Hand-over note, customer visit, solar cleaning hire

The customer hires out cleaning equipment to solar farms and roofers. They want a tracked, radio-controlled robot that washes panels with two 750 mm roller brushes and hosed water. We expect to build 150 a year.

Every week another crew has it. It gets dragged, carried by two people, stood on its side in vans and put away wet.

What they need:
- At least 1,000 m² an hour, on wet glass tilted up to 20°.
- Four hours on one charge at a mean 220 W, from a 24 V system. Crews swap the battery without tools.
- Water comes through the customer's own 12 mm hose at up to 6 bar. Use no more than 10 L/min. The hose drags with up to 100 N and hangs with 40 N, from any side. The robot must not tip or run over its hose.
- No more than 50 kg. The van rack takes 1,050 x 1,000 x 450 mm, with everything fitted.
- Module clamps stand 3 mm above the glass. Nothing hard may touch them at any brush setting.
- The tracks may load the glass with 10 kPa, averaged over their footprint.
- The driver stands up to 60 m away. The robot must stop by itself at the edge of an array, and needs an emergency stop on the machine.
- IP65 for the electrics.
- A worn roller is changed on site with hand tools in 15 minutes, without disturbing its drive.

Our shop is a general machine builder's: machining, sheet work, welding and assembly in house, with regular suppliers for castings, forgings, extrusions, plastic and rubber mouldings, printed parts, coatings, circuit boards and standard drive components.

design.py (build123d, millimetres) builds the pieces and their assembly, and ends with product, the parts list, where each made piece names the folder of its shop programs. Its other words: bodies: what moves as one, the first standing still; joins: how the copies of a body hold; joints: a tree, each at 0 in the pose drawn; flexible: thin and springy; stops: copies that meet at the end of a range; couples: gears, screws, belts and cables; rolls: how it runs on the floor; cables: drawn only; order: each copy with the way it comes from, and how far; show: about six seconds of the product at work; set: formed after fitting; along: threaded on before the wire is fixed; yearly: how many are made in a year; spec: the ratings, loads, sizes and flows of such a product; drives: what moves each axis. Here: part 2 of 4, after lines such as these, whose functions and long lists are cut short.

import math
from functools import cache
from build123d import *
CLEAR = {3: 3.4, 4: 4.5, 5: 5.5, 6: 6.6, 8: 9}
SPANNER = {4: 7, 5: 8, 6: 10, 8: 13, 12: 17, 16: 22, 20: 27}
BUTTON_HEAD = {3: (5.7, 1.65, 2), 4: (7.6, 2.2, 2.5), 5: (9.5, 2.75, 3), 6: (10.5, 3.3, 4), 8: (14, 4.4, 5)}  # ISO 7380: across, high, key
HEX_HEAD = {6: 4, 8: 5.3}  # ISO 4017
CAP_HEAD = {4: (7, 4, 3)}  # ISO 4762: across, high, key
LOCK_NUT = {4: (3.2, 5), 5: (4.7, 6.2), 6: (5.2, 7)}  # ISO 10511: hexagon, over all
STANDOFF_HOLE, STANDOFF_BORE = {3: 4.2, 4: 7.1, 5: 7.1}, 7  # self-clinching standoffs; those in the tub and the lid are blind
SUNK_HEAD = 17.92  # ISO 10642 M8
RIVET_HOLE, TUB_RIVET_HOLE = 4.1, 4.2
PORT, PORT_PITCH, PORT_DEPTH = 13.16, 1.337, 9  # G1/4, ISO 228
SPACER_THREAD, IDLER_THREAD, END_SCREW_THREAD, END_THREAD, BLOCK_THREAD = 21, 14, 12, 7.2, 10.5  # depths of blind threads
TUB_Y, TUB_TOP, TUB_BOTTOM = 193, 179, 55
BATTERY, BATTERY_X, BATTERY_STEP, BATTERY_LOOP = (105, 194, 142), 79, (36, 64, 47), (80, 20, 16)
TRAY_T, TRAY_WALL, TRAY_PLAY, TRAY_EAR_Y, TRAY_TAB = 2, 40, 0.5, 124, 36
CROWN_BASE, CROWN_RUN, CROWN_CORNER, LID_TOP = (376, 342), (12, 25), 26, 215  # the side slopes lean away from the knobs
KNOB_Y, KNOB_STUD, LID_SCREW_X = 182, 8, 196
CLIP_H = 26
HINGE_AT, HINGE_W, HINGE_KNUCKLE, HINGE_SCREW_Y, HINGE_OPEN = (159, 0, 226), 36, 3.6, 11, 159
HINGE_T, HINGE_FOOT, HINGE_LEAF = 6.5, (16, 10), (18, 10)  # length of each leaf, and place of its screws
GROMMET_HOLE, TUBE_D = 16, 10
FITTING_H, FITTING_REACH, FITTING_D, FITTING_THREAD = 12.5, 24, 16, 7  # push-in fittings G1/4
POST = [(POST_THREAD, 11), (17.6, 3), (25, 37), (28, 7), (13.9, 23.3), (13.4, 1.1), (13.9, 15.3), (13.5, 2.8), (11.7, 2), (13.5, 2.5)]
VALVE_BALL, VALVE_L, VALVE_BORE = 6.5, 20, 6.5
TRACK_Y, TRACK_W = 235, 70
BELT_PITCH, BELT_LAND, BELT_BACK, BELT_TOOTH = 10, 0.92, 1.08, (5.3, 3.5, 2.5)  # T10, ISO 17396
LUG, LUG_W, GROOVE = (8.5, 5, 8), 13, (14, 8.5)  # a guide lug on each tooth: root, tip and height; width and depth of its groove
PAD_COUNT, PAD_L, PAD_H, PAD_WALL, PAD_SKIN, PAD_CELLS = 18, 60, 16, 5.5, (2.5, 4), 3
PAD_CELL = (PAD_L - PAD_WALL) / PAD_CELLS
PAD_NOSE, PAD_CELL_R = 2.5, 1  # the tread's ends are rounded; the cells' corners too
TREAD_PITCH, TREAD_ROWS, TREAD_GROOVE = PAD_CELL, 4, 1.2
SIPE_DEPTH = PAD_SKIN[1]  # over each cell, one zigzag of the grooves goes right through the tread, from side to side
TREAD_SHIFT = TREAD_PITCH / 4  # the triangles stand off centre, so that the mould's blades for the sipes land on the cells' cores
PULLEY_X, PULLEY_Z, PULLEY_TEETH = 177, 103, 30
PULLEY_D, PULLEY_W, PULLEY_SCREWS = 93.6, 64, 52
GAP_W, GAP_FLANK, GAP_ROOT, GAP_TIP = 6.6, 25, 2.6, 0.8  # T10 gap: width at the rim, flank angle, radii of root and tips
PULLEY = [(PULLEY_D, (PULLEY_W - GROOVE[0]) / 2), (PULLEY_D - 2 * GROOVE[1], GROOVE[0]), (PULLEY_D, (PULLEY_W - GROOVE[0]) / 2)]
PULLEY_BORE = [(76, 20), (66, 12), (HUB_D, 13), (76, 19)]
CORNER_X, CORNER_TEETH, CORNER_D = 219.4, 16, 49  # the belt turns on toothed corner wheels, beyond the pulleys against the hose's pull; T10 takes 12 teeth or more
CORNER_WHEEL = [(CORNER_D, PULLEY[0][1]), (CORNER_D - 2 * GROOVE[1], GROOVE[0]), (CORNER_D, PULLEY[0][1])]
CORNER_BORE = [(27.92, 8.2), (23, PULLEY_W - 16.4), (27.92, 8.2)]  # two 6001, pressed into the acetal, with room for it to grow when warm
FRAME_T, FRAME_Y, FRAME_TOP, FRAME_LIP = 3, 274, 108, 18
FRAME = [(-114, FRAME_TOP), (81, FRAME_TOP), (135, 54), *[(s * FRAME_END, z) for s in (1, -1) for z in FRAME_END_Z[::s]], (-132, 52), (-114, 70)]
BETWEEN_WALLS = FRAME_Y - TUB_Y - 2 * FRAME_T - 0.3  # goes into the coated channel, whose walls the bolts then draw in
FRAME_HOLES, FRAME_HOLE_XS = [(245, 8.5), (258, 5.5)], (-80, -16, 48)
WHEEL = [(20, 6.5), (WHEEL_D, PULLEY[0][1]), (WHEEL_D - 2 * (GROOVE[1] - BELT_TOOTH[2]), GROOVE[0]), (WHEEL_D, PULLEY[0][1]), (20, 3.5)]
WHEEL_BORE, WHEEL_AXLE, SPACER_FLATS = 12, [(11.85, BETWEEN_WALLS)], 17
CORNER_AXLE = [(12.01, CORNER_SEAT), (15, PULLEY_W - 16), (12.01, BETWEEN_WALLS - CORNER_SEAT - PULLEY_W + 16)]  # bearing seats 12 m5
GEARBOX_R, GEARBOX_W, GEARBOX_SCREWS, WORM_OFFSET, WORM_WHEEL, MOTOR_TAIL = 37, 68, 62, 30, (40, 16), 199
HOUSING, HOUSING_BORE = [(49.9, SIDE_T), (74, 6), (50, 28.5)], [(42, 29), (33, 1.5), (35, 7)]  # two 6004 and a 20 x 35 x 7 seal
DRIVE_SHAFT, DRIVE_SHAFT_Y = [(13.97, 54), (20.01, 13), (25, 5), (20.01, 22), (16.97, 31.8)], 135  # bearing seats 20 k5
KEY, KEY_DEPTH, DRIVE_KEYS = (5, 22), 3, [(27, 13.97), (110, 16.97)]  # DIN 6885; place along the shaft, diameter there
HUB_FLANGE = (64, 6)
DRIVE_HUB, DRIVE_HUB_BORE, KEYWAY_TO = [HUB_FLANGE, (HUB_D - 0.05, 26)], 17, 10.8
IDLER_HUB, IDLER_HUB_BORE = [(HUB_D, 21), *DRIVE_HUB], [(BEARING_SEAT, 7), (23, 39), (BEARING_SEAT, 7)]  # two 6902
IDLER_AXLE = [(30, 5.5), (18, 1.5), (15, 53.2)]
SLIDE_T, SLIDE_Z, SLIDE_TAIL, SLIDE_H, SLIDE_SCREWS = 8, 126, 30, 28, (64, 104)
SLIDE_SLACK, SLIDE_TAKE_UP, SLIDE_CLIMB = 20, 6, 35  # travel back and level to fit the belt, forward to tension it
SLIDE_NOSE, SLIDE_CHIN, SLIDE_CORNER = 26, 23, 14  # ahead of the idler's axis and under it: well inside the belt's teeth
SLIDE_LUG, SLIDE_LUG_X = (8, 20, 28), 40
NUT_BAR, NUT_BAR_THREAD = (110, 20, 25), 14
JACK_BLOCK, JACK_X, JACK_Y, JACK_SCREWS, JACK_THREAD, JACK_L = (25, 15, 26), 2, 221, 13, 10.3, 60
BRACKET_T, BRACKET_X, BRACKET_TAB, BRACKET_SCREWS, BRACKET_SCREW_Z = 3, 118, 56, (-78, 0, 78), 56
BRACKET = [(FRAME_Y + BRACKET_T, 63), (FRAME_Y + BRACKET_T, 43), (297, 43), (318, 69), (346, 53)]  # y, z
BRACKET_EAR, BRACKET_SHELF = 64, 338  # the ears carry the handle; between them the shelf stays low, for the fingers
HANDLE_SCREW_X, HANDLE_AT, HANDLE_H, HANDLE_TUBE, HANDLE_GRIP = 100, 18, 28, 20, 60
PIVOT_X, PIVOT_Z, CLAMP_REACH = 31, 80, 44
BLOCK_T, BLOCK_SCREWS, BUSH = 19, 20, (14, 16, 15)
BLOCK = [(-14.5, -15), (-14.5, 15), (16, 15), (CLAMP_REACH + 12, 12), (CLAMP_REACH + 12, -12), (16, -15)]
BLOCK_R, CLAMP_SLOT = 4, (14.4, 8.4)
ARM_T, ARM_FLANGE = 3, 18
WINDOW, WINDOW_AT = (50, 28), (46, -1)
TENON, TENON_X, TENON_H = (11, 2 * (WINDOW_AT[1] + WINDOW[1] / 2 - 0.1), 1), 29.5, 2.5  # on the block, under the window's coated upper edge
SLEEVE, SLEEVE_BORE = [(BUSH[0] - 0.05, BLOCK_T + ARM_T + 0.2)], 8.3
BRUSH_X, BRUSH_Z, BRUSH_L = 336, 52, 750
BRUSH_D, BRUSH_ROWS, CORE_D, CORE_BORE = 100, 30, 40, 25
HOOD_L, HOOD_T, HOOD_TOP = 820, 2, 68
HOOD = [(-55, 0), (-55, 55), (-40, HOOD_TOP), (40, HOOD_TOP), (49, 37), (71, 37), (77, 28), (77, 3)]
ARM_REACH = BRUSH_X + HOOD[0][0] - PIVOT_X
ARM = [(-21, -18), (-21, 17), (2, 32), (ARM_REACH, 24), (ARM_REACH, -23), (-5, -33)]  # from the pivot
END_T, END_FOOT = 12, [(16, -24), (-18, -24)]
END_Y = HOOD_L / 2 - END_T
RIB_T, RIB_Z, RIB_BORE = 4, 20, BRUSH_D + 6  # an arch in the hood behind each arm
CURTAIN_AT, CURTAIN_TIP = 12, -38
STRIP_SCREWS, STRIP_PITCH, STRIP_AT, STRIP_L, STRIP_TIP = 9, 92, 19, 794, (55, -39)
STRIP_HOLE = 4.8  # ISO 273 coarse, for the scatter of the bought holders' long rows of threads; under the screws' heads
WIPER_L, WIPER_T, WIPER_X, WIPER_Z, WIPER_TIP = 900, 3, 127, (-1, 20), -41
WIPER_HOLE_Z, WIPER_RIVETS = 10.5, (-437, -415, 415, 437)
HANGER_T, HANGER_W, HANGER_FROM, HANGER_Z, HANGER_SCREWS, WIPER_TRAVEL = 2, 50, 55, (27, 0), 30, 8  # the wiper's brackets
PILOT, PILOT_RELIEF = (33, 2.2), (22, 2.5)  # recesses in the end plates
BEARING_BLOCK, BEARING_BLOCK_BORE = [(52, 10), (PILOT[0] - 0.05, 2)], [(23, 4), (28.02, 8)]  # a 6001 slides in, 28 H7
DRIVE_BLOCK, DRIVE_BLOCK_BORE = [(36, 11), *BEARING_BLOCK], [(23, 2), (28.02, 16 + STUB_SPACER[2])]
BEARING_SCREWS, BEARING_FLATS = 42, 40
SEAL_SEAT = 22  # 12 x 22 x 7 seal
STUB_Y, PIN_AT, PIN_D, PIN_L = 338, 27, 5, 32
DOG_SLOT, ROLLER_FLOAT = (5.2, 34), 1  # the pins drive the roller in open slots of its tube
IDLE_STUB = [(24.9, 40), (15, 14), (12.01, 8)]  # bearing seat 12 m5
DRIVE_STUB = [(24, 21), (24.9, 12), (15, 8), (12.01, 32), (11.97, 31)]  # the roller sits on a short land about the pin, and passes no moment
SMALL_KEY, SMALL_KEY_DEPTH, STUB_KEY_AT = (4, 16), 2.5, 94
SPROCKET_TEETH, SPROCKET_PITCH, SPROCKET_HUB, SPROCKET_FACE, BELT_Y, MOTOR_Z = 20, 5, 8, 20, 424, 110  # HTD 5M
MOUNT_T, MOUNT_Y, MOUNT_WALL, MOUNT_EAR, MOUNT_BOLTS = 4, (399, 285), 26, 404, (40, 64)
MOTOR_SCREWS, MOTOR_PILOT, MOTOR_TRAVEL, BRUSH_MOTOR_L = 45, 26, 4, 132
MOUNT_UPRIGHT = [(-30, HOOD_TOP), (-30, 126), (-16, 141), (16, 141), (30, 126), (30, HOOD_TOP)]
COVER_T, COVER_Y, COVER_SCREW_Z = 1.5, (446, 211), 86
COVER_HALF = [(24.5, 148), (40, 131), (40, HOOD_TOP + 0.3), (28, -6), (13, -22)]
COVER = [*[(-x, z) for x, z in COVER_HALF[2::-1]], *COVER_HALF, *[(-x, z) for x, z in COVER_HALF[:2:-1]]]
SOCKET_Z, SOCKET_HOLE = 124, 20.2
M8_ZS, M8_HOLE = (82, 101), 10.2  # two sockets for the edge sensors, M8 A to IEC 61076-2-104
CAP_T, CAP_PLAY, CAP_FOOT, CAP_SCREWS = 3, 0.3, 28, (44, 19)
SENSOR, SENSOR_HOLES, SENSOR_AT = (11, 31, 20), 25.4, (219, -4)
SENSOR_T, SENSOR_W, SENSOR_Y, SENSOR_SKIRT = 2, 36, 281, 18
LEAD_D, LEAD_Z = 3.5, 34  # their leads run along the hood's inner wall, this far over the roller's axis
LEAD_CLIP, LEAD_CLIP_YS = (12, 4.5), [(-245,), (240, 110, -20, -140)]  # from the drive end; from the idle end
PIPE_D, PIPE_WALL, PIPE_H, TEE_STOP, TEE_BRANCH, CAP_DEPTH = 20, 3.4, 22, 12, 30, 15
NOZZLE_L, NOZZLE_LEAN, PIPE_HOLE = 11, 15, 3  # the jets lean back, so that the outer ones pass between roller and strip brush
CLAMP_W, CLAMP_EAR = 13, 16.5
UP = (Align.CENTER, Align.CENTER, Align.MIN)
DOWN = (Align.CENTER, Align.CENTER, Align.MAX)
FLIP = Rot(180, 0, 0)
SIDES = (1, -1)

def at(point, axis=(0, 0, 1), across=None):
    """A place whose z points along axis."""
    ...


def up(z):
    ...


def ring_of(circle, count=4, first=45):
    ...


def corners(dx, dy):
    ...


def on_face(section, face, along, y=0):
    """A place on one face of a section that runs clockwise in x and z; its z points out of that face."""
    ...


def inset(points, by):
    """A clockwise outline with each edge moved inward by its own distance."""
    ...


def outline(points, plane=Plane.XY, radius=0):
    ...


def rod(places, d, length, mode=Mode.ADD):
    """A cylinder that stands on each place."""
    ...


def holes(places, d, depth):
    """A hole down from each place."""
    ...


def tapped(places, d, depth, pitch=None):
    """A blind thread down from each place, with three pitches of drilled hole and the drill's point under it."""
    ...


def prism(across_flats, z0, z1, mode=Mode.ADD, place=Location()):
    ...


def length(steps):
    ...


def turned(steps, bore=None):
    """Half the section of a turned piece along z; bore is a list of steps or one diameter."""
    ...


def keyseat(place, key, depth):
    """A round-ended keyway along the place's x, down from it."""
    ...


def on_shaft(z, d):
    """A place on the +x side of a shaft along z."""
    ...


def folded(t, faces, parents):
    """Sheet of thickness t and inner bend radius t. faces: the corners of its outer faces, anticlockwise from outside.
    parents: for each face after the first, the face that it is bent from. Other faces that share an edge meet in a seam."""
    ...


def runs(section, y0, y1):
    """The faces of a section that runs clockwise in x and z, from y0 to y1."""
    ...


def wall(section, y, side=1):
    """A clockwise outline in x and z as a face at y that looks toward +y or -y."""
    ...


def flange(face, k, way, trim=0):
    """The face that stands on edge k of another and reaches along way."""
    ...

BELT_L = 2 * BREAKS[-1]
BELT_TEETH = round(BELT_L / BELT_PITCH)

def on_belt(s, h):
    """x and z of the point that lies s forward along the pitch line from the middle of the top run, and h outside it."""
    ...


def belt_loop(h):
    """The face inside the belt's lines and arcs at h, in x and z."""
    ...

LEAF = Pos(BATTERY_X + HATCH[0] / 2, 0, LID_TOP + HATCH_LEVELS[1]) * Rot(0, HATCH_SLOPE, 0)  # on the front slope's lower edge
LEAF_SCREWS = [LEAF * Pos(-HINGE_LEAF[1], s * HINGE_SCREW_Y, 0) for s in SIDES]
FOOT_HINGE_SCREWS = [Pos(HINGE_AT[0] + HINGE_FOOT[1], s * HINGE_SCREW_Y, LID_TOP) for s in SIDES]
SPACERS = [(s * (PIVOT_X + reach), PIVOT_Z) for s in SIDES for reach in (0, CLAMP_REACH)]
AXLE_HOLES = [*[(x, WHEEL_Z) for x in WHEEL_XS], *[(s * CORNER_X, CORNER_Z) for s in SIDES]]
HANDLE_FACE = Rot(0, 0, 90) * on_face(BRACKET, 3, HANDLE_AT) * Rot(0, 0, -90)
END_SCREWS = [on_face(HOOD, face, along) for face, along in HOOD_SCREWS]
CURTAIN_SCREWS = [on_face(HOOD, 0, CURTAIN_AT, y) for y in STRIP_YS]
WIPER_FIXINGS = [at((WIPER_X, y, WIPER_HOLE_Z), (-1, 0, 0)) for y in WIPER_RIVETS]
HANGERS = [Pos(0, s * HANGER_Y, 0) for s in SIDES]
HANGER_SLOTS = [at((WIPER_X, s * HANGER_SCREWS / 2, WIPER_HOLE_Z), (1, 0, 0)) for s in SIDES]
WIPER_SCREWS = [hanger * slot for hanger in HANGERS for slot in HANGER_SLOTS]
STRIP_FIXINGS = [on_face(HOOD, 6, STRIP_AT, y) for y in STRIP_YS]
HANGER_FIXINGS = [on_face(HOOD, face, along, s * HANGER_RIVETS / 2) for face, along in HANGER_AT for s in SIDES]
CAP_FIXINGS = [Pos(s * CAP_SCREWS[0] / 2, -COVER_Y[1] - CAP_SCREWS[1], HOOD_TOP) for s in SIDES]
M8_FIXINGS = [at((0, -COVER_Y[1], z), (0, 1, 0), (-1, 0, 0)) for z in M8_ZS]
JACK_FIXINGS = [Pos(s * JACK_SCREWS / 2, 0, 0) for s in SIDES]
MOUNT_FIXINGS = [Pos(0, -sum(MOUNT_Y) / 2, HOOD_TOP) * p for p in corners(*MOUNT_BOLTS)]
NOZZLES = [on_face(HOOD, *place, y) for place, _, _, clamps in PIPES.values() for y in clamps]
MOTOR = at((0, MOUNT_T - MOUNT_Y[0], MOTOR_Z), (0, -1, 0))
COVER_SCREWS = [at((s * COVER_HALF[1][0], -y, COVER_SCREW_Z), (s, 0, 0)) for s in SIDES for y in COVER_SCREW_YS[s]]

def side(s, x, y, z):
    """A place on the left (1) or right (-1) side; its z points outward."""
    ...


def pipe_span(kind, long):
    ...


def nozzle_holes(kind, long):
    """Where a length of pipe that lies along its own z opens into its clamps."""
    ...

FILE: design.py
# ---------------------------------------------------------------- running gear


@cache
def make_left_track_frame():
    """An upturned channel that carries the road wheels and the brush arms."""
    outer, inner = wall(FRAME, FRAME_Y), wall(FRAME, TUB_Y, -1)
    top = runs(FRAME[:2], TUB_Y, FRAME_Y)[0]
    lip = runs([FRAME[1], (FRAME[1][0] + FRAME_LIP, FRAME_TOP - FRAME_LIP)], TUB_Y + 2 * FRAME_T, FRAME_Y - 2 * FRAME_T)[0]
    with BuildPart() as frame:
        add(folded(FRAME_T, [top, outer, inner, lip], [0] * 3))
        holes([side(1, x, FRAME_Y, z) for x, z in SPACERS], CLEAR[8], FRAME_Y - TUB_Y)
        holes([side(1, x, FRAME_Y, z) for x, z in AXLE_HOLES], CLEAR[6], FRAME_Y - TUB_Y)
        holes([side(1, x, FRAME_Y, BRACKET_SCREW_Z) for x in BRACKET_SCREWS], CLEAR[6], FRAME_T)
        holes([Pos(JACK_X, JACK_Y, FRAME_TOP) * p for p in JACK_FIXINGS], CLEAR[5], FRAME_T)
        for y, d in FRAME_HOLES:
            holes([Pos(x, y, FRAME_TOP) for x in FRAME_HOLE_XS], d, FRAME_T)
    return frame.part


@cache
def make_right_track_frame():
    return mirror(make_left_track_frame(), Plane.XZ)


@cache
def make_frame_spacer():
    """Of hexagon bar, so that a spanner holds it against its screws."""
    with BuildPart() as spacer:
        prism(SPACER_FLATS, 0, BETWEEN_WALLS)
        tapped([FLIP, up(BETWEEN_WALLS)], 8, SPACER_THREAD)
    return spacer.part


@cache
def make_wheel_axle():
    """A sleeve, clamped between the frame's walls by a bolt right through."""
    with BuildPart() as axle:
        revolve(turned(WHEEL_AXLE, CLEAR[6]))
    return axle.part


@cache
def make_road_wheel():
    with BuildPart() as wheel:
        revolve(turned(WHEEL, WHEEL_BORE))
    return wheel.part


@cache
def pulley_teeth(d, count):
    """The outline of a T10 rim, with a gap on +x."""
    flank, r = math.radians(GAP_FLANK), d / 2
    apex = math.sqrt(r**2 - (GAP_W / 2) ** 2) - GAP_W / 2 / math.tan(flank)
    with BuildSketch() as gap:
        add(outline([(apex, 0), *[(r + 1, s * (r + 1 - apex) * math.tan(flank)) for s in (-1, 1)]]))
        fillet(gap.vertices().sort_by(Axis.X)[0], GAP_ROOT)
    with BuildSketch() as teeth:
        Circle(r)
        with PolarLocations(0, count):
            add(gap.sketch, mode=Mode.SUBTRACT)
        fillet(teeth.vertices().group_by(SortBy.DISTANCE)[-1], GAP_TIP)
    return teeth.sketch


@cache
def make_track_pulley():
    with BuildPart() as pulley:
        revolve(turned(PULLEY, PULLEY_BORE))
        extrude(pulley_teeth(PULLEY_D, PULLEY_TEETH), amount=PULLEY_W, mode=Mode.INTERSECT)
        holes([up(length(PULLEY_BORE[:3])) * p for p in ring_of(PULLEY_SCREWS)], CLEAR[5], PULLEY_BORE[2][1])
    return pulley.part


@cache
def make_corner_wheel():
    """Meshes with the belt, which bends round it on its lands, and runs on two sealed ball bearings."""
    with BuildPart() as wheel:
        revolve(turned(CORNER_WHEEL, CORNER_BORE))
        extrude(pulley_teeth(CORNER_D, CORNER_TEETH), amount=PULLEY_W, mode=Mode.INTERSECT)
    return wheel.part


@cache
def make_corner_axle():
    """A sleeve like the road wheels', with a shoulder for each bearing."""
    with BuildPart() as axle:
        revolve(turned(CORNER_AXLE, CLEAR[6]))
    return axle.part


@cache
def make_drive_hub():
    with BuildPart() as hub:
        revolve(turned(DRIVE_HUB, DRIVE_HUB_BORE))
        Box(KEYWAY_TO, KEY[0], length(DRIVE_HUB), align=(Align.MIN, Align.CENTER, Align.MIN), mode=Mode.SUBTRACT)
        holes([up(HUB_FLANGE[1]) * p for p in ring_of(PULLEY_SCREWS)], 5, HUB_FLANGE[1])
    return hub.part


@cache
def make_idler_hub():
    with BuildPart() as hub:
        revolve(turned(IDLER_HUB, IDLER_HUB_BORE))
        holes([up(length(IDLER_HUB[:2])) * p for p in ring_of(PULLEY_SCREWS)], 5, HUB_FLANGE[1])
    return hub.part


@cache
def make_drive_housing():
    with BuildPart() as housing:
        revolve(turned(HOUSING, HOUSING_BORE))
        holes([up(length(HOUSING[:2])) * p for p in ring_of(GEARBOX_SCREWS)], CLEAR[6], HOUSING[1][1])
    return housing.part


@cache
def make_drive_shaft():
    with BuildPart() as shaft:
        revolve(turned(DRIVE_SHAFT))
        for z, d in DRIVE_KEYS:
            keyseat(on_shaft(z, d), KEY, KEY_DEPTH)
        tapped([up(length(DRIVE_SHAFT))], 6, END_SCREW_THREAD)
    return shaft.part


@cache
def make_idler_axle():
    with BuildPart() as axle:
        revolve(turned(IDLER_AXLE))
        tapped([FLIP], 8, IDLER_THREAD)
        tapped([up(length(IDLER_AXLE))], 6, END_SCREW_THREAD)
    return axle.part


@cache
def make_left_idler_slide():
    """Drawn about the idler's axis, z outward and -y up. Its tail lies over the track frame, where the two bolts and the jack screw are reached.
    The slots lead the idler up and past the corner wheel. The belt pulls the nose down, so they are staggered by their play."""
    tail, neck, rise, cut = SLIDE_TAIL - PULLEY_X, SLIDE_SCREWS[1] - PULLEY_X, PULLEY_Z - SLIDE_Z, SLIDE_CORNER
    top, under, play = rise - SLIDE_H / 2, rise + SLIDE_H / 2, (CLEAR[6] - 6) / 2
    edge = [(tail, top), (SLIDE_NOSE - 2 * cut, top), (SLIDE_NOSE, top + 2 * cut), (SLIDE_NOSE, SLIDE_CHIN - cut), (SLIDE_NOSE - cut, SLIDE_CHIN), (neck + SLIDE_CHIN - under, SLIDE_CHIN), (neck, under), (tail, under)]
    with BuildPart() as slide:
        extrude(outline(edge, radius=4), amount=SLIDE_T, dir=(0, 0, 1))
        with BuildSketch():
            with Locations(*[(x - PULLEY_X, rise - s * play) for x, s in zip(SLIDE_SCREWS, SIDES)]):
                for long, angle in ((SLIDE_SLACK, 0), (SLIDE_TAKE_UP, 180 - SLIDE_CLIMB)):
                    with PolarLocations(long / 2, 1, angle):
                        SlotCenterToCenter(long, CLEAR[6])
        extrude(amount=SLIDE_T, mode=Mode.SUBTRACT)
        with Locations(FLIP):
            CounterSinkHole(CLEAR[8] / 2, SUNK_HEAD / 2, counter_sink_angle=90)
    return slide.part


@cache
def make_right_idler_slide():
    return mirror(make_left_idler_slide(), Plane.XZ)


@cache
def make_slide_lug():
    """Stands on the slide's tail, and takes the jack screw's push nearly in line with the belt."""
    with BuildPart() as lug:
        Box(*SLIDE_LUG, align=UP)
    return lug.part


@cache
def make_nut_bar():
    """Hangs under z = 0, the inner face of the tub's side. Its threads are blind, so the tub stays sealed when the slide's bolts are undone."""
    with BuildPart() as bar:
        Box(*NUT_BAR, align=DOWN)
        tapped([Pos(x - sum(SLIDE_SCREWS) / 2, 0, 0) for x in SLIDE_SCREWS], 6, NUT_BAR_THREAD)
    return bar.part


@cache
def make_jack_block():
    """Stands on the track frame's top at z = 0."""
    with BuildPart() as block:
        Box(*JACK_BLOCK, align=UP)
        tapped([p * FLIP for p in JACK_FIXINGS], 5, JACK_THREAD)
        holes([at((JACK_BLOCK[0] / 2, 0, SLIDE_Z - FRAME_TOP), (1, 0, 0))], 6, JACK_BLOCK[0])
    return block.part


@cache
def make_pad():
    """Hangs under z = 0, its tread of triangles; three cells run across it, and a sipe into each parts the tread, so that only the sole bends with the belt."""
    row, high = TRACK_W / TREAD_ROWS, PAD_H - sum(PAD_SKIN)
    slant = math.degrees(math.atan2(row, TREAD_PITCH / 2))
    zigzag = [(TREAD_SHIFT * (-1) ** k, k * row - TRACK_W / 2) for k in range(TREAD_ROWS + 1)]
    flank = TREAD_GROOVE / 2 / math.sin(math.radians(slant))
    with BuildPart() as pad:
        Box(PAD_L, TRACK_W, PAD_H, align=DOWN)
        fillet(pad.edges().filter_by(Axis.Y).group_by(Axis.Z)[-1], PAD_NOSE)
        with BuildSketch(Plane.XZ):
            with Locations((0, -PAD_SKIN[1] - high / 2)):
                with GridLocations(PAD_CELL, 1, PAD_CELLS, 1):
                    RectangleRounded(PAD_CELL - PAD_WALL, high, PAD_CELL_R)
        extrude(amount=TRACK_W, both=True, mode=Mode.SUBTRACT)
        with BuildSketch():
            with GridLocations(1, row, 1, TREAD_ROWS - 1):
                Rectangle(2 * PAD_L, TREAD_GROOVE)
            with Locations((TREAD_SHIFT, 0)), GridLocations(TREAD_PITCH, 1, 7, 1):
                Rectangle(2 * TRACK_W, TREAD_GROOVE, rotation=slant)
                Rectangle(2 * TRACK_W, TREAD_GROOVE, rotation=-slant)
        extrude(amount=-TREAD_GROOVE, mode=Mode.SUBTRACT)
        with BuildSketch():
            with GridLocations(PAD_CELL, 1, PAD_CELLS, 1):
                Polygon(*[(x + s * flank, y) for s in SIDES for x, y in zigzag[::s]], align=None)
        extrude(amount=-SIPE_DEPTH, mode=Mode.SUBTRACT)
    return pad.part


@cache
def make_handle_bracket():
    """Dips under the brush arms and rises in two ears; its three tabs clear the road wheels' bolts."""
    turn = lambda face: [(-y, x, z) for x, y, z in face]
    tabs = [turn(runs(BRACKET[:2], x - BRACKET_TAB / 2, x + BRACKET_TAB / 2)[0]) for x in BRACKET_SCREWS]
    ears = [turn(face) for span in ((BRACKET_EAR, BRACKET_X), (-BRACKET_X, -BRACKET_EAR)) for face in runs(BRACKET[2:], *span)]
    (root, z), (fold, _), inner = BRACKET[1], BRACKET[2], BRACKET_EAR - BRACKET_T
    edge = [(BRACKET_X, root), (BRACKET_X, fold), (BRACKET_EAR, fold), (BRACKET_EAR, fold - 2 * BRACKET_T), (inner, fold - 2 * BRACKET_T), (inner, BRACKET_SHELF - 5), (inner - 5, BRACKET_SHELF)]
    shelf = [(s * x, y, z) for s in SIDES for x, y in edge[::s]]
    with BuildPart() as bracket:
        add(folded(BRACKET_T, [shelf, *ears, *tabs], [0, 1, 0, 3, 0, 0, 0]))
        holes([side(1, x, FRAME_Y + BRACKET_T, BRACKET_SCREW_Z) for x in BRACKET_SCREWS], CLEAR[6], BRACKET_T)
        holes([HANDLE_FACE * Pos(s * HANDLE_SCREW_X, 0, 0) for s in SIDES], CLEAR[6], BRACKET_T)
    return bracket.part


# ---------------------------------------------------------------- brush units


@cache
def make_hood():
    with BuildPart() as hood:
        add(folded(HOOD_T, runs(HOOD, -HOOD_L / 2, HOOD_L / 2), range(len(HOOD) - 2)))
        holes([Pos(0, s * (END_Y + END_T / 2), 0) * p for s in SIDES for p in END_SCREWS], CLEAR[4], HOOD_T)
        holes([hanger * p for hanger in HANGERS for p in HANGER_FIXINGS], RIVET_HOLE, HOOD_T)
        holes([*MOUNT_FIXINGS, *CAP_FIXINGS], CLEAR[5], HOOD_T)
        holes([*CURTAIN_SCREWS, *STRIP_FIXINGS], STRIP_HOLE, HOOD_T)
        holes(NOZZLES, CLEAR[6], HOOD_T)
    return hood.part


def hood_inside():
    return outline(inset([*HOOD, *END_FOOT], [*[HOOD_T] * 7, 0, 0, 0]), Plane.XZ, 3)


@cache
def make_hood_rib():
    """Welded into the hood in line with an arm's web, whose moment it spreads round the section."""
    with BuildPart() as rib:
        extrude(hood_inside(), amount=RIB_T / 2, both=True)
        split(bisect_by=Plane.XY.offset(RIB_Z))
        holes([at((0, RIB_T / 2, 0), (0, 1, 0))], RIB_BORE, RIB_T)
    return rib.part


def end_plate(inward, *bores):
    """Lies in the hood's end, which is screwed to its edge. Its inner face is recessed for the bearing block's spigot; bores go on from there."""
    face = side(inward, 0, END_T / 2, 0)
    with BuildPart() as plate:
        extrude(hood_inside(), amount=END_T / 2, both=True)
        for d, depth in (PILOT, *bores):
            holes([face], d, depth)
        holes([face * p for p in ring_of(BEARING_SCREWS, 2, 0)], CLEAR[5], END_T)
        tapped([p * up(-HOOD_T) for p in END_SCREWS], 4, END_THREAD)
    return plate.part


@cache
def make_drive_end_plate():
    return end_plate(1, (SEAL_SEAT, END_T))


@cache
def make_idle_end_plate():
    return end_plate(-1, PILOT_RELIEF, (5, END_T))


@cache
def make_left_brush_arm():
    """Drawn about its pivot; the outer face lies on y = 0."""
    web, pivot = wall(ARM, 0), at((0, 0, 0), (0, 1, 0))
    with BuildPart() as arm:
        add(folded(ARM_T, [web, *[flange(web, k, (0, -ARM_FLANGE, 0)) for k in range(3)]], [0] * 3))
        with BuildSketch(Plane.XZ):
            with Locations(WINDOW_AT):
                RectangleRounded(*WINDOW, 2)
        extrude(amount=ARM_T, mode=Mode.SUBTRACT)
        holes([pivot], BUSH[0] + 0.5, ARM_T)
        holes([pivot * p for p in corners(BLOCK_SCREWS, BLOCK_SCREWS)], CLEAR[4], ARM_T)
        with Locations((ARM_REACH, 0, 0)):  # square to the hood
            Box(10, 3 * ARM_FLANGE, 100, align=(Align.MIN, Align.CENTER, Align.CENTER), mode=Mode.SUBTRACT)
    return arm.part


@cache
def make_right_brush_arm():
    return mirror(make_left_brush_arm(), Plane.XZ)

@cache
def make_pivot_block():
    """Turns on the pivot's sleeve; the clamp bolt draws its tail against the track frame, and the slot's ends are the stops.
    Its tenon stands in the arm's window and carries the brush unit's weight."""
    with BuildPart() as block:
        extrude(outline(BLOCK, radius=BLOCK_R), amount=BLOCK_T, dir=(0, 0, 1))
        with BuildSketch(Plane.XY.offset(BLOCK_T)):
            with Locations((TENON_X, 0)):
                RectangleRounded(*TENON)
        extrude(amount=TENON_H)
        with BuildSketch():
            with Locations((CLAMP_REACH, 0)):
                SlotOverall(*CLAMP_SLOT, rotation=90)
        extrude(amount=BLOCK_T, mode=Mode.SUBTRACT)
        holes([up(BLOCK_T)], BUSH[1], BLOCK_T)
        tapped([up(BLOCK_T) * p for p in corners(BLOCK_SCREWS, BLOCK_SCREWS)], 4, BLOCK_THREAD)
    return block.part


@cache
def make_pivot_sleeve():
    with BuildPart() as sleeve:
        revolve(turned(SLEEVE, SLEEVE_BORE))
    return sleeve.part


def bearing_block(steps, bore):
    """Its lip and the end plate shut the bearings in; the flats keep it above the plate's lower edge."""
    across, thick = steps[-2]
    with BuildPart() as block:
        revolve(turned(steps, bore))
        Box(2 * across, BEARING_FLATS, length(steps), align=UP, mode=Mode.INTERSECT)
        holes([up(length(steps[:-1])) * p for p in ring_of(BEARING_SCREWS, 2, 0)], 5, thick)
    return block.part


@cache
def make_bearing_block():
    return bearing_block(BEARING_BLOCK, BEARING_BLOCK_BORE)


@cache
def make_drive_bearing_block():
    return bearing_block(DRIVE_BLOCK, DRIVE_BLOCK_BORE)


@cache
def make_idle_stub():
    with BuildPart() as stub:
        revolve(turned(IDLE_STUB))
        holes([on_shaft(PIN_AT, CORE_BORE)], PIN_D, CORE_BORE)
    return stub.part


@cache
def make_drive_stub():
    with BuildPart() as stub:
        revolve(turned(DRIVE_STUB))
        holes([on_shaft(PIN_AT, CORE_BORE)], PIN_D, CORE_BORE)
        keyseat(on_shaft(STUB_KEY_AT, DRIVE_STUB[-1][0]), SMALL_KEY, SMALL_KEY_DEPTH)
    return stub.part


@cache
def make_motor_bracket():
    """Holds the brush motor in slots that tension its belt, and the cover by two low walls."""
    x, (y0, y1), z = COVER_HALF[1][0] - COVER_T, [-y for y in MOUNT_Y], HOOD_TOP
    base = [(-x, y0, z), (-x, y1, z), (x, y1, z), (x, y0, z)]
    walls = [[(s * x, -MOUNT_EAR, z), (s * x, y1, z), (s * x, y1, z + MOUNT_WALL), (s * x, -MOUNT_EAR, z + MOUNT_WALL)][::s] for s in SIDES]
    with BuildPart() as bracket:
        add(folded(MOUNT_T, [base, wall(MOUNT_UPRIGHT, y0, -1), *walls], [0] * 3))
        with BuildSketch(Plane(MOTOR)):
            SlotCenterToCenter(MOTOR_TRAVEL, MOTOR_PILOT + 0.3, rotation=90)
            with PolarLocations(MOTOR_SCREWS / 2, 4, rotate=False):
                SlotCenterToCenter(MOTOR_TRAVEL, CLEAR[5], rotation=90)
        extrude(amount=MOUNT_T, mode=Mode.SUBTRACT)
        holes([p * up(MOUNT_T) for p in MOUNT_FIXINGS], CLEAR[5], MOUNT_T)
        holes([p * up(-COVER_T) for p in COVER_SCREWS], 4, MOUNT_T)
    return bracket.part


@cache
def make_cover_shell():
    with BuildPart() as shell:
        add(folded(COVER_T, runs(COVER[:6], COVER_T - COVER_Y[0], -COVER_Y[1]), range(4)))
        holes(COVER_SCREWS, CLEAR[4], COVER_T)
    return shell.part


@cache
def make_cover_end():
    """The cover's outer end, with five flanges round the lower pulley."""
    plate = wall(COVER, -COVER_Y[0], -1)
    skirts = [flange(plate, k, (0, COVER_Y[0] - HOOD_L / 2 - 0.5, 0)) for k in (9, 0, 1, 2, 3)]
    with BuildPart() as end:
        add(folded(COVER_T, [plate, *skirts], [0] * 5))
    return end.part


@cache
def make_cover_cap():
    """Stays on the hood with the sockets and their leads; the cover comes off over it."""
    plate = wall(inset(COVER[:6], [*[COVER_T + CAP_PLAY] * 5, HOOD_TOP - COVER[0][1]]), -COVER_Y[1])
    with BuildPart() as cap:
        add(folded(CAP_T, [plate, flange(plate, 5, (0, -CAP_FOOT, 0))], [0]))
        holes([at((0, -COVER_Y[1], SOCKET_Z), (0, 1, 0))], SOCKET_HOLE, CAP_T)
        holes(M8_FIXINGS, M8_HOLE, CAP_T)
        holes([p * up(CAP_T) for p in CAP_FIXINGS], CLEAR[5], CAP_T)
    return cap.part


@cache
def make_sensor_bracket():
    """Hangs from a brush arm's flange, drawn about the pivot; with the arm it makes a shaft round the sensor that is open only downward and lengthwise."""
    (x, z), flange_under = SENSOR_AT, lambda x: on_face(ARM, 2, x - ARM[2][0]) * up(-ARM_T)
    (x0, _, z0), (x1, _, z1) = [flange_under(x + s * SENSOR_W / 2).position for s in (-1, 1)]
    with BuildPart() as bracket:
        extrude(outline([(x0, z0), (x1, z1), (x1, z - SENSOR_SKIRT), (x0, z - SENSOR_SKIRT)], Plane.XZ, 1), amount=SENSOR_T / 2, both=True)
        holes([side(1, x + s * SENSOR_HOLES / 2, SENSOR_T / 2, z) for s in SIDES], CLEAR[3], SENSOR_T)
    return bracket.part


@cache
def make_wiper_bracket():
    """Lies on the hood's step and reaches back to the wiper, whose height is set in its slots."""
    knee, toe = [Vector(p) for p in inset([*HOOD, *END_FOOT], [-HANGER_T] * 10)[5:7]]
    toe = knee + (toe - knee) * (knee.Y - HANGER_Z[0]) / (knee.Y - toe.Y)
    section = [(HANGER_FROM, knee.Y), (knee.X, knee.Y), (toe.X, toe.Y), *[(WIPER_X, z) for z in HANGER_Z]]
    with BuildPart() as bracket:
        add(folded(HANGER_T, runs(section, -HANGER_W / 2, HANGER_W / 2), range(3)))
        holes([p * up(HANGER_T) for p in HANGER_FIXINGS], RIVET_HOLE, HANGER_T)
        with BuildSketch(*[Plane(p) for p in HANGER_SLOTS]):
            SlotCenterToCenter(WIPER_TRAVEL, CLEAR[4], rotation=90)
        extrude(amount=-HANGER_T, mode=Mode.SUBTRACT)
    return bracket.part


@cache
def make_wiper_bar():
    """Carries the rear strip brush behind the hood. Flat in x (along the hood) and y (up)."""
    with BuildPart() as bar:
        with BuildSketch():
            with Locations((0, sum(WIPER_Z) / 2)):
                RectangleRounded(WIPER_L, WIPER_Z[1] - WIPER_Z[0], 1.5)
        extrude(amount=WIPER_T)
        holes([Pos(p.position.Y, WIPER_HOLE_Z, WIPER_T) for p in WIPER_SCREWS], CLEAR[4], WIPER_T)
        holes([Pos(y, WIPER_HOLE_Z, WIPER_T) for y in WIPER_RIVETS], RIVET_HOLE, WIPER_T)
    return bar.part


def spray_pipe(kind, long):
    y0, y1 = pipe_span(kind, long)
    with BuildPart() as pipe:
        with BuildSketch():
            Circle(PIPE_D / 2)
            Circle(PIPE_D / 2 - PIPE_WALL, mode=Mode.SUBTRACT)
        extrude(amount=y1 - y0)
        holes(nozzle_holes(kind, long), PIPE_HOLE, PIPE_D / 2)
    return pipe.part


@cache
def make_outer_long_pipe():
    return spray_pipe("Outer", True)


@cache
def make_outer_short_pipe():
    return spray_pipe("Outer", False)


@cache
def make_inner_long_pipe():
    return spray_pipe("Inner", True)


@cache
def make_inner_short_pipe():
    return spray_pipe("Inner", False)


# ---------------------------------------------------------------- standard parts


def shank(d, long):
    with Locations(up(-long)):
        Cone(d / 2 - 0.5, d / 2, 0.5, align=UP)
    rod([up(0.5 - long)], d, long - 0.5)


@cache
def make_button_screw(d, long):
    across, high, key = BUTTON_HEAD[d]
    with BuildPart() as screw:
        with BuildSketch(Plane.XZ):
            with BuildLine():
                Polyline((0.2 * across, high), (0, high), (0, 0), (across / 2, 0), (across / 2, 0.15 * high))
                RadiusArc((across / 2, 0.15 * high), (0.2 * across, high), -0.5 * across)
            make_face()
        revolve()
        shank(d, long)
        prism(key, 0.4 * high, high, Mode.SUBTRACT)
    return screw.part


@cache
def make_cap_screw(d, long):
    across, high, key = CAP_HEAD[d]
    with BuildPart() as screw:
        rod([up(0)], across, high)
        chamfer(screw.edges().sort_by(Axis.Z)[-1], 0.1 * d)
        shank(d, long)
        prism(key, 0.45 * high, high, Mode.SUBTRACT)
    return screw.part


@cache
def make_hexagon_bolt(d, long):
    with BuildPart() as bolt:
        prism(SPANNER[d], 0, HEX_HEAD[d])
        shank(d, long)
    return bolt.part


@cache
def make_countersunk_screw(d, long):
    with BuildPart() as screw:
        Cone(d / 2, SUNK_HEAD / 2, (SUNK_HEAD - d) / 2, align=DOWN)
        shank(d, long)
        prism(5, -3.5, 0, Mode.SUBTRACT)
    return screw.part


@cache
def make_set_screw(d, long):
    with BuildPart() as screw:
        shank(d, long)
        prism(d / 2, -2, 0, Mode.SUBTRACT)
    return screw.part


@cache
def make_lock_nut(d):
    with BuildPart() as nut:
        prism(SPANNER[d], 0, LOCK_NUT[d][0])
        rod([up(0)], 0.92 * SPANNER[d], LOCK_NUT[d][1])
        rod([up(0)], d, LOCK_NUT[d][1], Mode.SUBTRACT)
    return nut.part


@cache
def make_thin_nut(d, high):
    with BuildPart() as nut:
        prism(SPANNER[d], 0, high)
        rod([up(0)], d, high, Mode.SUBTRACT)
    return nut.part


@cache
def make_ring(bore, across, high):
    """A washer, a bush or a clinch standoff."""
    with BuildPart() as ring:
        rod([up(0)], across, high)
        rod([up(0)], bore, high, Mode.SUBTRACT)
    return ring.part


@cache
def make_blind_standoff(d, high):
    """Shut at its head, which lies flush in the sheet at z = 0."""
    with BuildPart() as standoff:
        rod([up(0)], STANDOFF_HOLE[d], high)
        holes([up(high)], d, STANDOFF_BORE)
    return standoff.part


@cache
def make_rivet(grip):
    with BuildPart() as rivet:
        revolve(outline([(1.2, 1.7), (2.7, 1.4), (4.2, 0.6), (4.2, 0), (2, 0), (2, -grip), (2.9, -grip - 0.1), (2.9, -grip - 2), (2.1, -grip - 4), (0, -grip - 4), (0, 0.5), (1.2, 0.5)], Plane.XZ))
    return rivet.part


@cache
def make_bearing_ring(bore, across, width, inner):
    split = bore + 0.32 * (across - bore)
    with BuildPart() as ring:
        add(make_ring(bore, split, width) if inner else make_ring(split + 0.4, across, width))
        chamfer(ring.edges().filter_by(GeomType.CIRCLE).group_by(SortBy.RADIUS)[0 if inner else -1], 0.3)
    return ring.part


@cache
def make_shaft_seal(bore, across, width):
    r, out = bore / 2, across / 2
    with BuildPart() as seal:
        revolve(outline([(out - 0.5, 0), (out, 0.7), (out, width), (out - 1.5, width), (out - 1.5, 2), (r + 2.2, 2), (r + 2.2, width - 0.5), (r + 1.5, width - 0.5), (r, 0.72 * width), (r + 1.4, 0)], Plane.XZ))
    return seal.part


@cache
def make_key(key):
    with BuildPart() as part:
        with BuildSketch():
            SlotOverall(key[1], key[0])
        extrude(amount=key[0])
    return part.part


@cache
def make_circlip():
    groove = POST[5][0] / 2
    with BuildPart() as clip:
        with BuildSketch():
            with Locations((0, 0.4)):
                Circle(groove + 1.7)
            with Locations((-3.3, -groove), (3.3, -groove)):
                Circle(2.5)
                Circle(0.85, mode=Mode.SUBTRACT)
            Circle(groove, mode=Mode.SUBTRACT)
            Rectangle(3.3, 2 * groove, align=(Align.CENTER, Align.MAX), mode=Mode.SUBTRACT)
        extrude(amount=1)
    return clip.part


@cache
def make_o_ring():
    with BuildPart() as ring:
        Torus(6.5, 0.75)
    return ring.part


@cache
def make_grommet(hole, panel):
    """Its inner lip is a cone, which leads it into the hole."""
    r, lip = hole / 2, hole / 10
    with BuildPart() as grommet:
        revolve(outline([(r - 2, 2), (r + 2, 2), (r + 2, 0), (r, 0), (r, -panel), (r + lip, -panel), (r + lip, -panel - 0.5), (r - 0.5, -panel - 2), (r - 2, -panel - 2)], Plane.XZ))
        fillet(grommet.edges().filter_by(GeomType.CIRCLE).group_by(SortBy.RADIUS)[-1], 0.8)
    return grommet.part


# ---------------------------------------------------------------- bought drive parts


@cache
def make_gearmotor():
    """Worm gearbox about z, with motor, brake and encoder along x."""
    worm = at((0, WORM_OFFSET, 0), (1, 0, 0))
    with BuildPart() as case:
        Cylinder(GEARBOX_R, GEARBOX_W)
        for start, d, long in ((-24, 46, 64), (40, 64, 8), (48, 60, 102), (150, 56, 32), (182, 46, 13)):
            rod([worm * up(start)], d, long)
        rod([worm * Pos(s * 10, 0, MOTOR_TAIL - 4) for s in SIDES], 11, 4)
        Cylinder(12.6, GEARBOX_W, mode=Mode.SUBTRACT)
        Cylinder(WORM_WHEEL[0] / 2 + 0.2, WORM_WHEEL[1] + 0.1, mode=Mode.SUBTRACT)
        for face in (up(GEARBOX_W / 2), FLIP * up(GEARBOX_W / 2)):
            holes([face], 37, 1.5)
            holes([face * p for p in ring_of(GEARBOX_SCREWS)], 6, 13)
    return case.part


@cache
def make_gearmotor_output():
    with BuildPart() as output:
        Cylinder(12.5, GEARBOX_W - 4)
        Cylinder(WORM_WHEEL[0] / 2, WORM_WHEEL[1])
        Cylinder(7, GEARBOX_W, mode=Mode.SUBTRACT)
        Box(9.3, KEY[0], GEARBOX_W, align=(Align.MIN, Align.CENTER, Align.CENTER), mode=Mode.SUBTRACT)
    return output.part


def belt_teeth(root, tip, high):
    corners = lambda k: [on_belt((k + 0.5) * BELT_L / BELT_TEETH + u / 2, -BELT_LAND - h) for u, h in ((-root, -0.6), (root, -0.6), (root, 0), (tip, high), (-tip, high), (-root, 0))]
    return [Face(Wire.make_polygon([(x, 0, z) for x, z in corners(k)])) for k in range(BELT_TEETH)]


@cache
def make_track_belt():
    with BuildPart() as belt:
        extrude(belt_loop(BELT_BACK) - (belt_loop(-BELT_LAND) - belt_teeth(*BELT_TOOTH)), amount=TRACK_W / 2, both=True)
        extrude(belt_teeth(*LUG), amount=LUG_W / 2, both=True)
    return belt.part


@cache
def make_brush_motor():
    with BuildPart() as motor:
        for start, d, long in ((0, MOTOR_PILOT, 2.5), (-48, 56, 48), (-120, 54, 72), (-128, 50, 8), (-BRUSH_MOTOR_L, 10, 4)):
            rod([up(start)], d, long)
        holes([up(2.5)], 12.3, 18)
        holes(ring_of(MOTOR_SCREWS, 4, 0), 5, 9)
    return motor.part


@cache
def make_brush_motor_shaft():
    with BuildPart() as shaft:
        rod([up(-15)], 12, 51)
        keyseat(on_shaft(19, 12), SMALL_KEY, SMALL_KEY_DEPTH)
    return shaft.part


@cache
def make_brush_pulley():
    tips, face = SPROCKET_TEETH * SPROCKET_PITCH / (2 * math.pi) - 0.57, SPROCKET_FACE - 3
    with BuildPart() as pulley:
        with BuildSketch(Plane.XY.offset(SPROCKET_HUB + 1.5)):
            Circle(tips)
            with PolarLocations(tips, SPROCKET_TEETH):
                SlotOverall(4.4, 3.2, mode=Mode.SUBTRACT)
        extrude(amount=face)
        rod([up(SPROCKET_HUB), up(SPROCKET_HUB + 1.5 + face)], 36, 1.5)
        rod([up(0)], 25, SPROCKET_HUB)
        rod([up(0)], 12, SPROCKET_HUB + SPROCKET_FACE, Mode.SUBTRACT)
        Box(7.8, SMALL_KEY[0], SPROCKET_HUB + SPROCKET_FACE, align=(Align.MIN, Align.CENTER, Align.MIN), mode=Mode.SUBTRACT)
        holes([on_shaft(SPROCKET_HUB / 2, 25)], 4, 6)
    return pulley.part


@cache
def make_brush_belt():
    r = SPROCKET_TEETH * SPROCKET_PITCH / (2 * math.pi)
    with BuildPart() as belt:
        with BuildSketch(Plane.XZ):
            with Locations((0, MOTOR_Z / 2)):
                SlotCenterToCenter(MOTOR_Z, 2 * r + 2.3, rotation=90)
                SlotCenterToCenter(MOTOR_Z, 2 * r - 1.14, rotation=90, mode=Mode.SUBTRACT)
            wraps = [Pos(0, z) * Rot(0, 0, turn + k * 360 / SPROCKET_TEETH) * Pos(r - 1.1, 0) for z, turn in ((MOTOR_Z, 0), (0, 180)) for k in range(SPROCKET_TEETH // 2 + 1)]
            with Locations(*wraps, *[(s * (r - 1.1), z) for s in SIDES for z in range(SPROCKET_PITCH, MOTOR_Z, SPROCKET_PITCH)]):
                Circle(1.45)
        extrude(amount=7.5, both=True)
    return belt.part


@cache
def make_roller_brush():
    """Tufted sleeves on an aluminium tube along y, which slides onto the stubs and floats between their pins; each row of tufts is drawn as one rib."""
    row = [(CORE_D / 2, -0.45), (BRUSH_D / 2, -0.38), (BRUSH_D / 2, 0.38), (CORE_D / 2, 0.45)]
    with BuildPart() as brush:
        with BuildSketch(Plane.XZ):
            with BuildLine():
                Polyline(*[(r * math.sin(a), r * math.cos(a)) for k in range(BRUSH_ROWS) for r, u in row for a in [(k + u) * 2 * math.pi / BRUSH_ROWS]], close=True)
            make_face()
            Circle(CORE_BORE / 2, mode=Mode.SUBTRACT)
        extrude(amount=BRUSH_L / 2, both=True)
        with Locations(*[side(s, 0, STUB_Y + PIN_AT - (PIN_D + ROLLER_FLOAT) / 2, 0) for s in SIDES]):
            Box(*DOG_SLOT[::-1], BRUSH_L, align=UP, mode=Mode.SUBTRACT)
    return brush.part


STRIPS = {  # x and z of the holder's lower corner, its section from there, the bristles' root and tip, the length, the fixing holes and their size
    "front": ((HOOD[7][0] - HOOD_T, -2), [(-1, 0), (-7, 0), (-7, 7), (-4, 7), (-4, 17), (0, 17), (0, 5)], -4, STRIP_TIP, STRIP_L, [(STRIP_FIXINGS, 4)]),
    "rear": ((WIPER_X + WIPER_T, WIPER_Z[0]), [(0, 0), (8, 0), (8, 7), (2, 7), (2, 17.5), (0, 17.5)], 5, (WIPER_X + WIPER_T + 5, WIPER_TIP), WIPER_L, [(WIPER_FIXINGS, RIVET_HOLE), ([p * FLIP for p in WIPER_SCREWS], CLEAR[4])]),
    "curtain": ((HOOD[0][0], -6), [(-1, 0), (4, 0), (4, 10), (6, 18), (6, 24), (2, 24), (2, 6), (-1, 6)], 1.5, (HOOD[0][0] + 2, CURTAIN_TIP), STRIP_L, [(CURTAIN_SCREWS, 4)]),
}


@cache
def make_strip_holder(kind):
    """An aluminium profile with a fixing flange, in the brush unit's x and z."""
    (x, z), section, _, _, long, fixings = STRIPS[kind]
    with BuildPart() as holder:
        extrude(outline([(x + u, z + v) for u, v in section], Plane.XZ), amount=long / 2, both=True)
        add(make_strip_bristles(kind), mode=Mode.SUBTRACT)
        for places, d in fixings:
            holes(places, d, 7)
    return holder.part


@cache
def make_strip_bristles(kind):
    (x, z), _, root, (end, tip), long, *_ = STRIPS[kind]
    with BuildPart() as bristles:
        extrude(outline([*[(x + root + u, z + v) for u, v in ((-1.2, 0), (-1.8, 5), (1.8, 5), (1.2, 0))], (end + 2.5, tip), (end - 2.5, tip)], Plane.XZ), amount=long / 2 - 1, both=True)
    return bristles.part


# ---------------------------------------------------------------- bought fittings


@cache
def make_handle_end():
    with BuildPart() as end:
        extrude(outline([(HANDLE_GRIP + 16, 16), (HANDLE_GRIP + 24, 0), (BRACKET_X, 0), (BRACKET_X, 8), (HANDLE_GRIP + 30, HANDLE_H + 12), (HANDLE_GRIP + 16, HANDLE_H + 12)], Plane.XZ), amount=11.5, both=True)
        fillet(end.edges().filter_by(lambda e: abs(e.center().Y) > 11 and e.center().Z > 1), 3)
        rod([at((HANDLE_GRIP, 0, HANDLE_H), (1, 0, 0))], HANDLE_TUBE + 5, 22)
        holes([at((HANDLE_GRIP, 0, HANDLE_H), (-1, 0, 0))], HANDLE_TUBE, 16)
        with BuildSketch(Plane.XY.offset(7)):
            with Locations((HANDLE_SCREW_X + 2, 0)):
                RectangleRounded(25, 16, 4)
        extrude(amount=2 * HANDLE_H, mode=Mode.SUBTRACT)
        holes([Pos(HANDLE_SCREW_X, 0, 7)], CLEAR[6], 7)
    return end.part


@cache
def make_star_knob():
    with BuildPart() as knob:
        with BuildSketch(Plane.XY.offset(10)) as star:
            Circle(12.5)
            with PolarLocations(14, 6):
                Circle(4, mode=Mode.SUBTRACT)
            fillet(star.vertices(), 1.5)
        extrude(amount=8)
        fillet(knob.faces().sort_by(Axis.Z)[-1].edges(), 1.2)
        rod([up(0)], 12, 10)
        shank(5, KNOB_STUD)
    return knob.part


@cache
def make_hinge_foot():
    low, across = LID_TOP - HINGE_AT[2], at((0, 0, 0), (0, 1, 0))
    with BuildPart() as foot:
        with Locations((0, 0, low)):
            Box(HINGE_FOOT[0], HINGE_W, HINGE_T, align=(Align.MIN, Align.CENTER, Align.MIN))
            fillet(foot.edges().filter_by(Axis.Z).group_by(Axis.X)[-1], 3)
            Box(5, 12, -low, align=UP)
        rod([across * up(-6)], 2 * HINGE_KNUCKLE, 12)
        rod([across * up(-HINGE_W / 2)], 3, HINGE_W)
        holes([Pos(HINGE_AT).inverse() * p * FLIP for p in FOOT_HINGE_SCREWS], 4, 5.3)
    return foot.part


@cache
def make_hinge_leaf():
    pin, across = Pos(HINGE_AT).inverse(), at((0, 0, 0), (0, 1, 0))
    with BuildPart() as leaf:
        with Locations(pin * LEAF * Pos(2, 0, 0)):
            Box(HINGE_LEAF[0] + 2, HINGE_W, HINGE_T, align=(Align.MAX, Align.CENTER, Align.MIN))
        rod([across * up(-HINGE_W / 2)], 2 * HINGE_KNUCKLE, HINGE_W)
        rod([across * up(-6.2)], 2 * HINGE_KNUCKLE + 5, 12.4, Mode.SUBTRACT)
        rod([across * up(-HINGE_W / 2)], 3.15, HINGE_W, Mode.SUBTRACT)
        holes([pin * p * FLIP for p in LEAF_SCREWS], 4, 5.3)
    return leaf.part


@cache
def make_tube_clip():
    ring = at((-5, 0, CLIP_H), (1, 0, 0))
    with BuildPart() as clip:
        rod([up(0)], 9.6, CLIP_H - 7)
        rod([ring], 19, 10)
        rod([ring], TUBE_D + 0.6, 10, Mode.SUBTRACT)
        holes([FLIP], 4, 10)
    return clip.part


@cache
def make_lead_clip():
    """An eye along x on a self-adhesive foot."""
    wide, high = LEAD_CLIP
    with BuildPart() as clip:
        Box(wide, wide, 1.5, align=UP)
        Box(wide / 2, LEAD_D + 3, high + LEAD_D / 2 + 1.5, align=UP)
        holes([at((wide / 4, 0, high), (1, 0, 0))], LEAD_D + 0.2, wide / 2)
    return clip.part


@cache
def make_pipe_clamp():
    """A hinged ring on a hollow foot; the screw in its ears draws the pipe onto the saddle's seal, which isn't drawn."""
    with BuildPart() as clamp:
        with BuildSketch(Plane.XZ):
            with Locations((0, PIPE_H)):
                Circle(15.5)
                with Locations((-16, 3)):
                    Circle(4.2)
                with Locations((CLAMP_EAR - 3, 0)):
                    RectangleRounded(15, 13, 4)
            Rectangle(15, PIPE_H, align=(Align.CENTER, Align.MIN))
            with Locations((0, PIPE_H)):
                Circle(PIPE_D / 2, mode=Mode.SUBTRACT)
                Rectangle(30, 1.2, align=(Align.MIN, Align.CENTER), mode=Mode.SUBTRACT)
        extrude(amount=CLAMP_W / 2, both=True)
        rod([up(0)], 6, PIPE_H, Mode.SUBTRACT)
        add(make_nozzle(), mode=Mode.SUBTRACT)
        holes([Pos(CLAMP_EAR, 0, PIPE_H)], 4, 7)
        holes([Pos(CLAMP_EAR, 0, PIPE_H + 7)], CLEAR[4], 7)
        rod([Pos(CLAMP_EAR, 0, PIPE_H + 5)], 8, 8, Mode.SUBTRACT)
    return clamp.part


@cache
def make_pipe_tee():
    with BuildPart() as tee:
        rod([at((0, -TEE_STOP - CAP_DEPTH, 0), (0, 1, 0))], 28, 2 * (TEE_STOP + CAP_DEPTH))
        revolve(outline([(0, 0), (13.5, 0), (17, 12), (17, TEE_BRANCH - 1), (16, TEE_BRANCH), (0, TEE_BRANCH)], Plane.XZ))
        holes([at((0, s * (TEE_STOP + CAP_DEPTH), 0), (0, s, 0)) for s in SIDES], PIPE_D, CAP_DEPTH)
        holes([at((0, TEE_STOP, 0), (0, 1, 0))], PIPE_D - 2 * PIPE_WALL, 2 * TEE_STOP)
        holes([up(TEE_BRANCH)], 24, 12)
        holes([up(TEE_BRANCH)], 11, TEE_BRANCH)
    return tee.part


@cache
def make_pipe_cap():
    with BuildPart() as cap:
        rod([up(-CAP_DEPTH)], 27, CAP_DEPTH + 9)
        fillet(cap.edges().sort_by(Axis.Z)[-1], 5)
        rod([up(-CAP_DEPTH)], PIPE_D, CAP_DEPTH, Mode.SUBTRACT)
    return cap.part


@cache
def make_nozzle():
    """Moulded into the clamp's foot by its hexagon; its threaded stem passes through the hood."""
    jet = up(-NOZZLE_L) * Rot(0, NOZZLE_LEAN, 0)
    with BuildPart() as nozzle:
        rod([up(0)], 6, 9)
        prism(8, 4, 7)
        shank(6, NOZZLE_L)
        holes([up(9)], PIPE_HOLE, NOZZLE_L + 6.5)
        with Locations(jet):
            Cylinder(0.3, 6, mode=Mode.SUBTRACT)
            Box(0.6, 7, 1.6, mode=Mode.SUBTRACT)
    return nozzle.part


@cache
def make_fitting_stud():
    with BuildPart() as stud:
        prism(FITTING_D, 0, 4)
        rod([up(4)], 9.55, 3)
        shank(PORT, FITTING_THREAD)
        holes([up(7)], 7, 7 + FITTING_THREAD)
    return stud.part


@cache
def make_fitting_body(mouths):
    """A push-in elbow (one mouth) or tee (two) on its stud; the tubes go in along x."""
    ways = [at((0, 0, FITTING_H), (s, 0, 0)) for s in SIDES[:mouths]]
    with BuildPart() as body:
        rod([up(4)], FITTING_D - 3, FITTING_H + 2)
        rod(ways, FITTING_D - 3.4, 10)
        rod([p * up(9) for p in ways], FITTING_D, FITTING_REACH - 11)
        rod([up(4)], 7, FITTING_H - 0.3, Mode.SUBTRACT)
        rod([up(4)], 9.5, 3, Mode.SUBTRACT)
        rod(ways, 6.8, 10, Mode.SUBTRACT)
        rod([p * up(10) for p in ways], TUBE_D + 0.2, FITTING_REACH, Mode.SUBTRACT)
        holes([p * up(FITTING_REACH - 2) for p in ways], TUBE_D + 2, 5)
    return body.part


@cache
def make_release_collar(tube):
    with BuildPart() as collar:
        rod([up(0)], tube + 5, 2)
        rod([up(-5)], tube + 2, 5)
        holes([up(2)], tube + 0.2, 7)
    return collar.part


@cache
def make_straight_fitting(tube):
    with BuildPart() as fitting:
        prism(17, 0, 6)
        rod([up(0)], 16.8, 17)
        shank(PORT, FITTING_THREAD)
        holes([up(17)], 7, 17 + FITTING_THREAD)
        holes([up(17)], tube + 0.2, 15)
        if tube > TUBE_D:
            holes([up(17)], tube + 2, 5)
    return fitting.part


@cache
def make_valve_body():
    along = at((0, 0, 0), (1, 0, 0))
    with BuildPart() as body:
        prism(18, 0, VALVE_L, place=along)
        rod([along * up(-9)], PORT, 9)
        rod([Pos(VALVE_BALL, 0, 0)], 9, 13)
        rod([along * up(-9)], VALVE_BORE, VALVE_L + 9, Mode.SUBTRACT)
        holes([along * up(VALVE_L)], PORT, 8)
        with Locations((VALVE_BALL, 0, 0)):
            Sphere(5.3, mode=Mode.SUBTRACT)
        rod([Pos(VALVE_BALL, 0, 0)], 4.2, 13, Mode.SUBTRACT)
    return body.part


@cache
def make_valve_handle():
    with BuildPart() as handle:
        Sphere(5.2)
        rod([up(0)], 4, 14)
        rod([at((-6, 0, 0), (1, 0, 0))], VALVE_BORE, 12, Mode.SUBTRACT)
        rod([up(13.3)], 10, 10)
        extrude(outline([(0, 15), (16, 16), (17, 24), (0, 24)], Plane.XZ, 1), amount=2, both=True)
    return handle.part


# ---------------------------------------------------------------- bought electrics


@cache
def make_gland():
    with BuildPart() as gland:
        prism(19, 0, 4)
        prism(19, 6, 16)
        revolve(outline([(0, -8), (8, -8), (8, 6), (9, 6), (9, 18), (6.5, 23), (0, 23)], Plane.XZ))
        holes([up(23)], 9, 31)
    return gland.part


@cache
def make_breather():
    with BuildPart() as breather:
        prism(17, 0, 3)
        revolve(outline([(3.5, -8), (6, -8), (6, 3), (8, 3), (8, 6), (7, 7), (0, 7), (0, 2), (3.5, 2)], Plane.XZ))
    return breather.part


@cache
def make_stop_body():
    with BuildPart() as body:
        revolve(outline([(0, -30), (7, -30), (7, -10), (8, -10), (8, 0), (10, 0), (10, 5), (6, 5), (6, 12), (0, 12)], Plane.XZ))
    return body.part


@cache
def make_stop_head():
    with BuildPart() as head:
        rod([up(12)], 30, 11)
        fillet(head.edges().sort_by(Axis.Z)[-1], 5)
    return head.part


@cache
def make_main_switch():
    with BuildPart() as switch:
        revolve(outline([(0, -32), (9, -32), (9, -10), (10, -10), (10, 0), (14, 0), (14, 4), (11, 7), (0, 7)], Plane.XZ))
        Box(22, 5, 17, align=UP)
    return switch.part


@cache
def make_aerial():
    with BuildPart() as aerial:
        revolve(outline([(0, -10), (8, -10), (8, 0), (16, 0), (16, 3.5), (15, 4.5), (2.5, 4.5), (2, 3.5), (0, 3.5)], Plane.XZ))
    return aerial.part


BATTERY_SOCKET = Pos((BATTERY_STEP[0] - BATTERY[0]) / 2, (BATTERY_STEP[1] - BATTERY[1]) / 2, BATTERY[2] - BATTERY_STEP[2])

@cache
def make_battery():
    with BuildPart() as battery:
        Box(*BATTERY, align=UP)
        fillet(battery.edges(), 4)
        with Locations(BATTERY_SOCKET):
            Box(*BATTERY_STEP, align=UP, mode=Mode.SUBTRACT)
            Box(10, 20, 10, align=DOWN, mode=Mode.SUBTRACT)
        (long, wide, high), top = BATTERY_LOOP, BATTERY[2]
        loop = [(-long / 2, top), (-long / 3, top + high), (long / 3, top + high), (long / 2, top)]
        extrude(outline(loop, Plane.XZ) - outline(inset(loop, [2, 2, 2, 0]), Plane.XZ), amount=wide / 2, both=True)  # to lift it out by
    return battery.part


@cache
def make_battery_plug():
    with BuildPart() as plug:
        Box(14, 24, 24, align=UP)
        Box(10, 20, 10, align=DOWN)
    return plug.part


@cache
def make_battery_strap():
    y, top = BATTERY[1] / 2, TRAY_T + BATTERY[2]
    wide = y + TRAY_PLAY + TRAY_T
    loop = [(-wide, 0), (-wide, TRAY_WALL), (-y, top), (y, top), (wide, TRAY_WALL), (wide, 0)]
    with BuildPart() as strap:
        extrude(outline(inset(loop, [-1.5] * 6), Plane.YZ) - outline(loop, Plane.YZ), amount=12.5, both=True)
    return strap.part
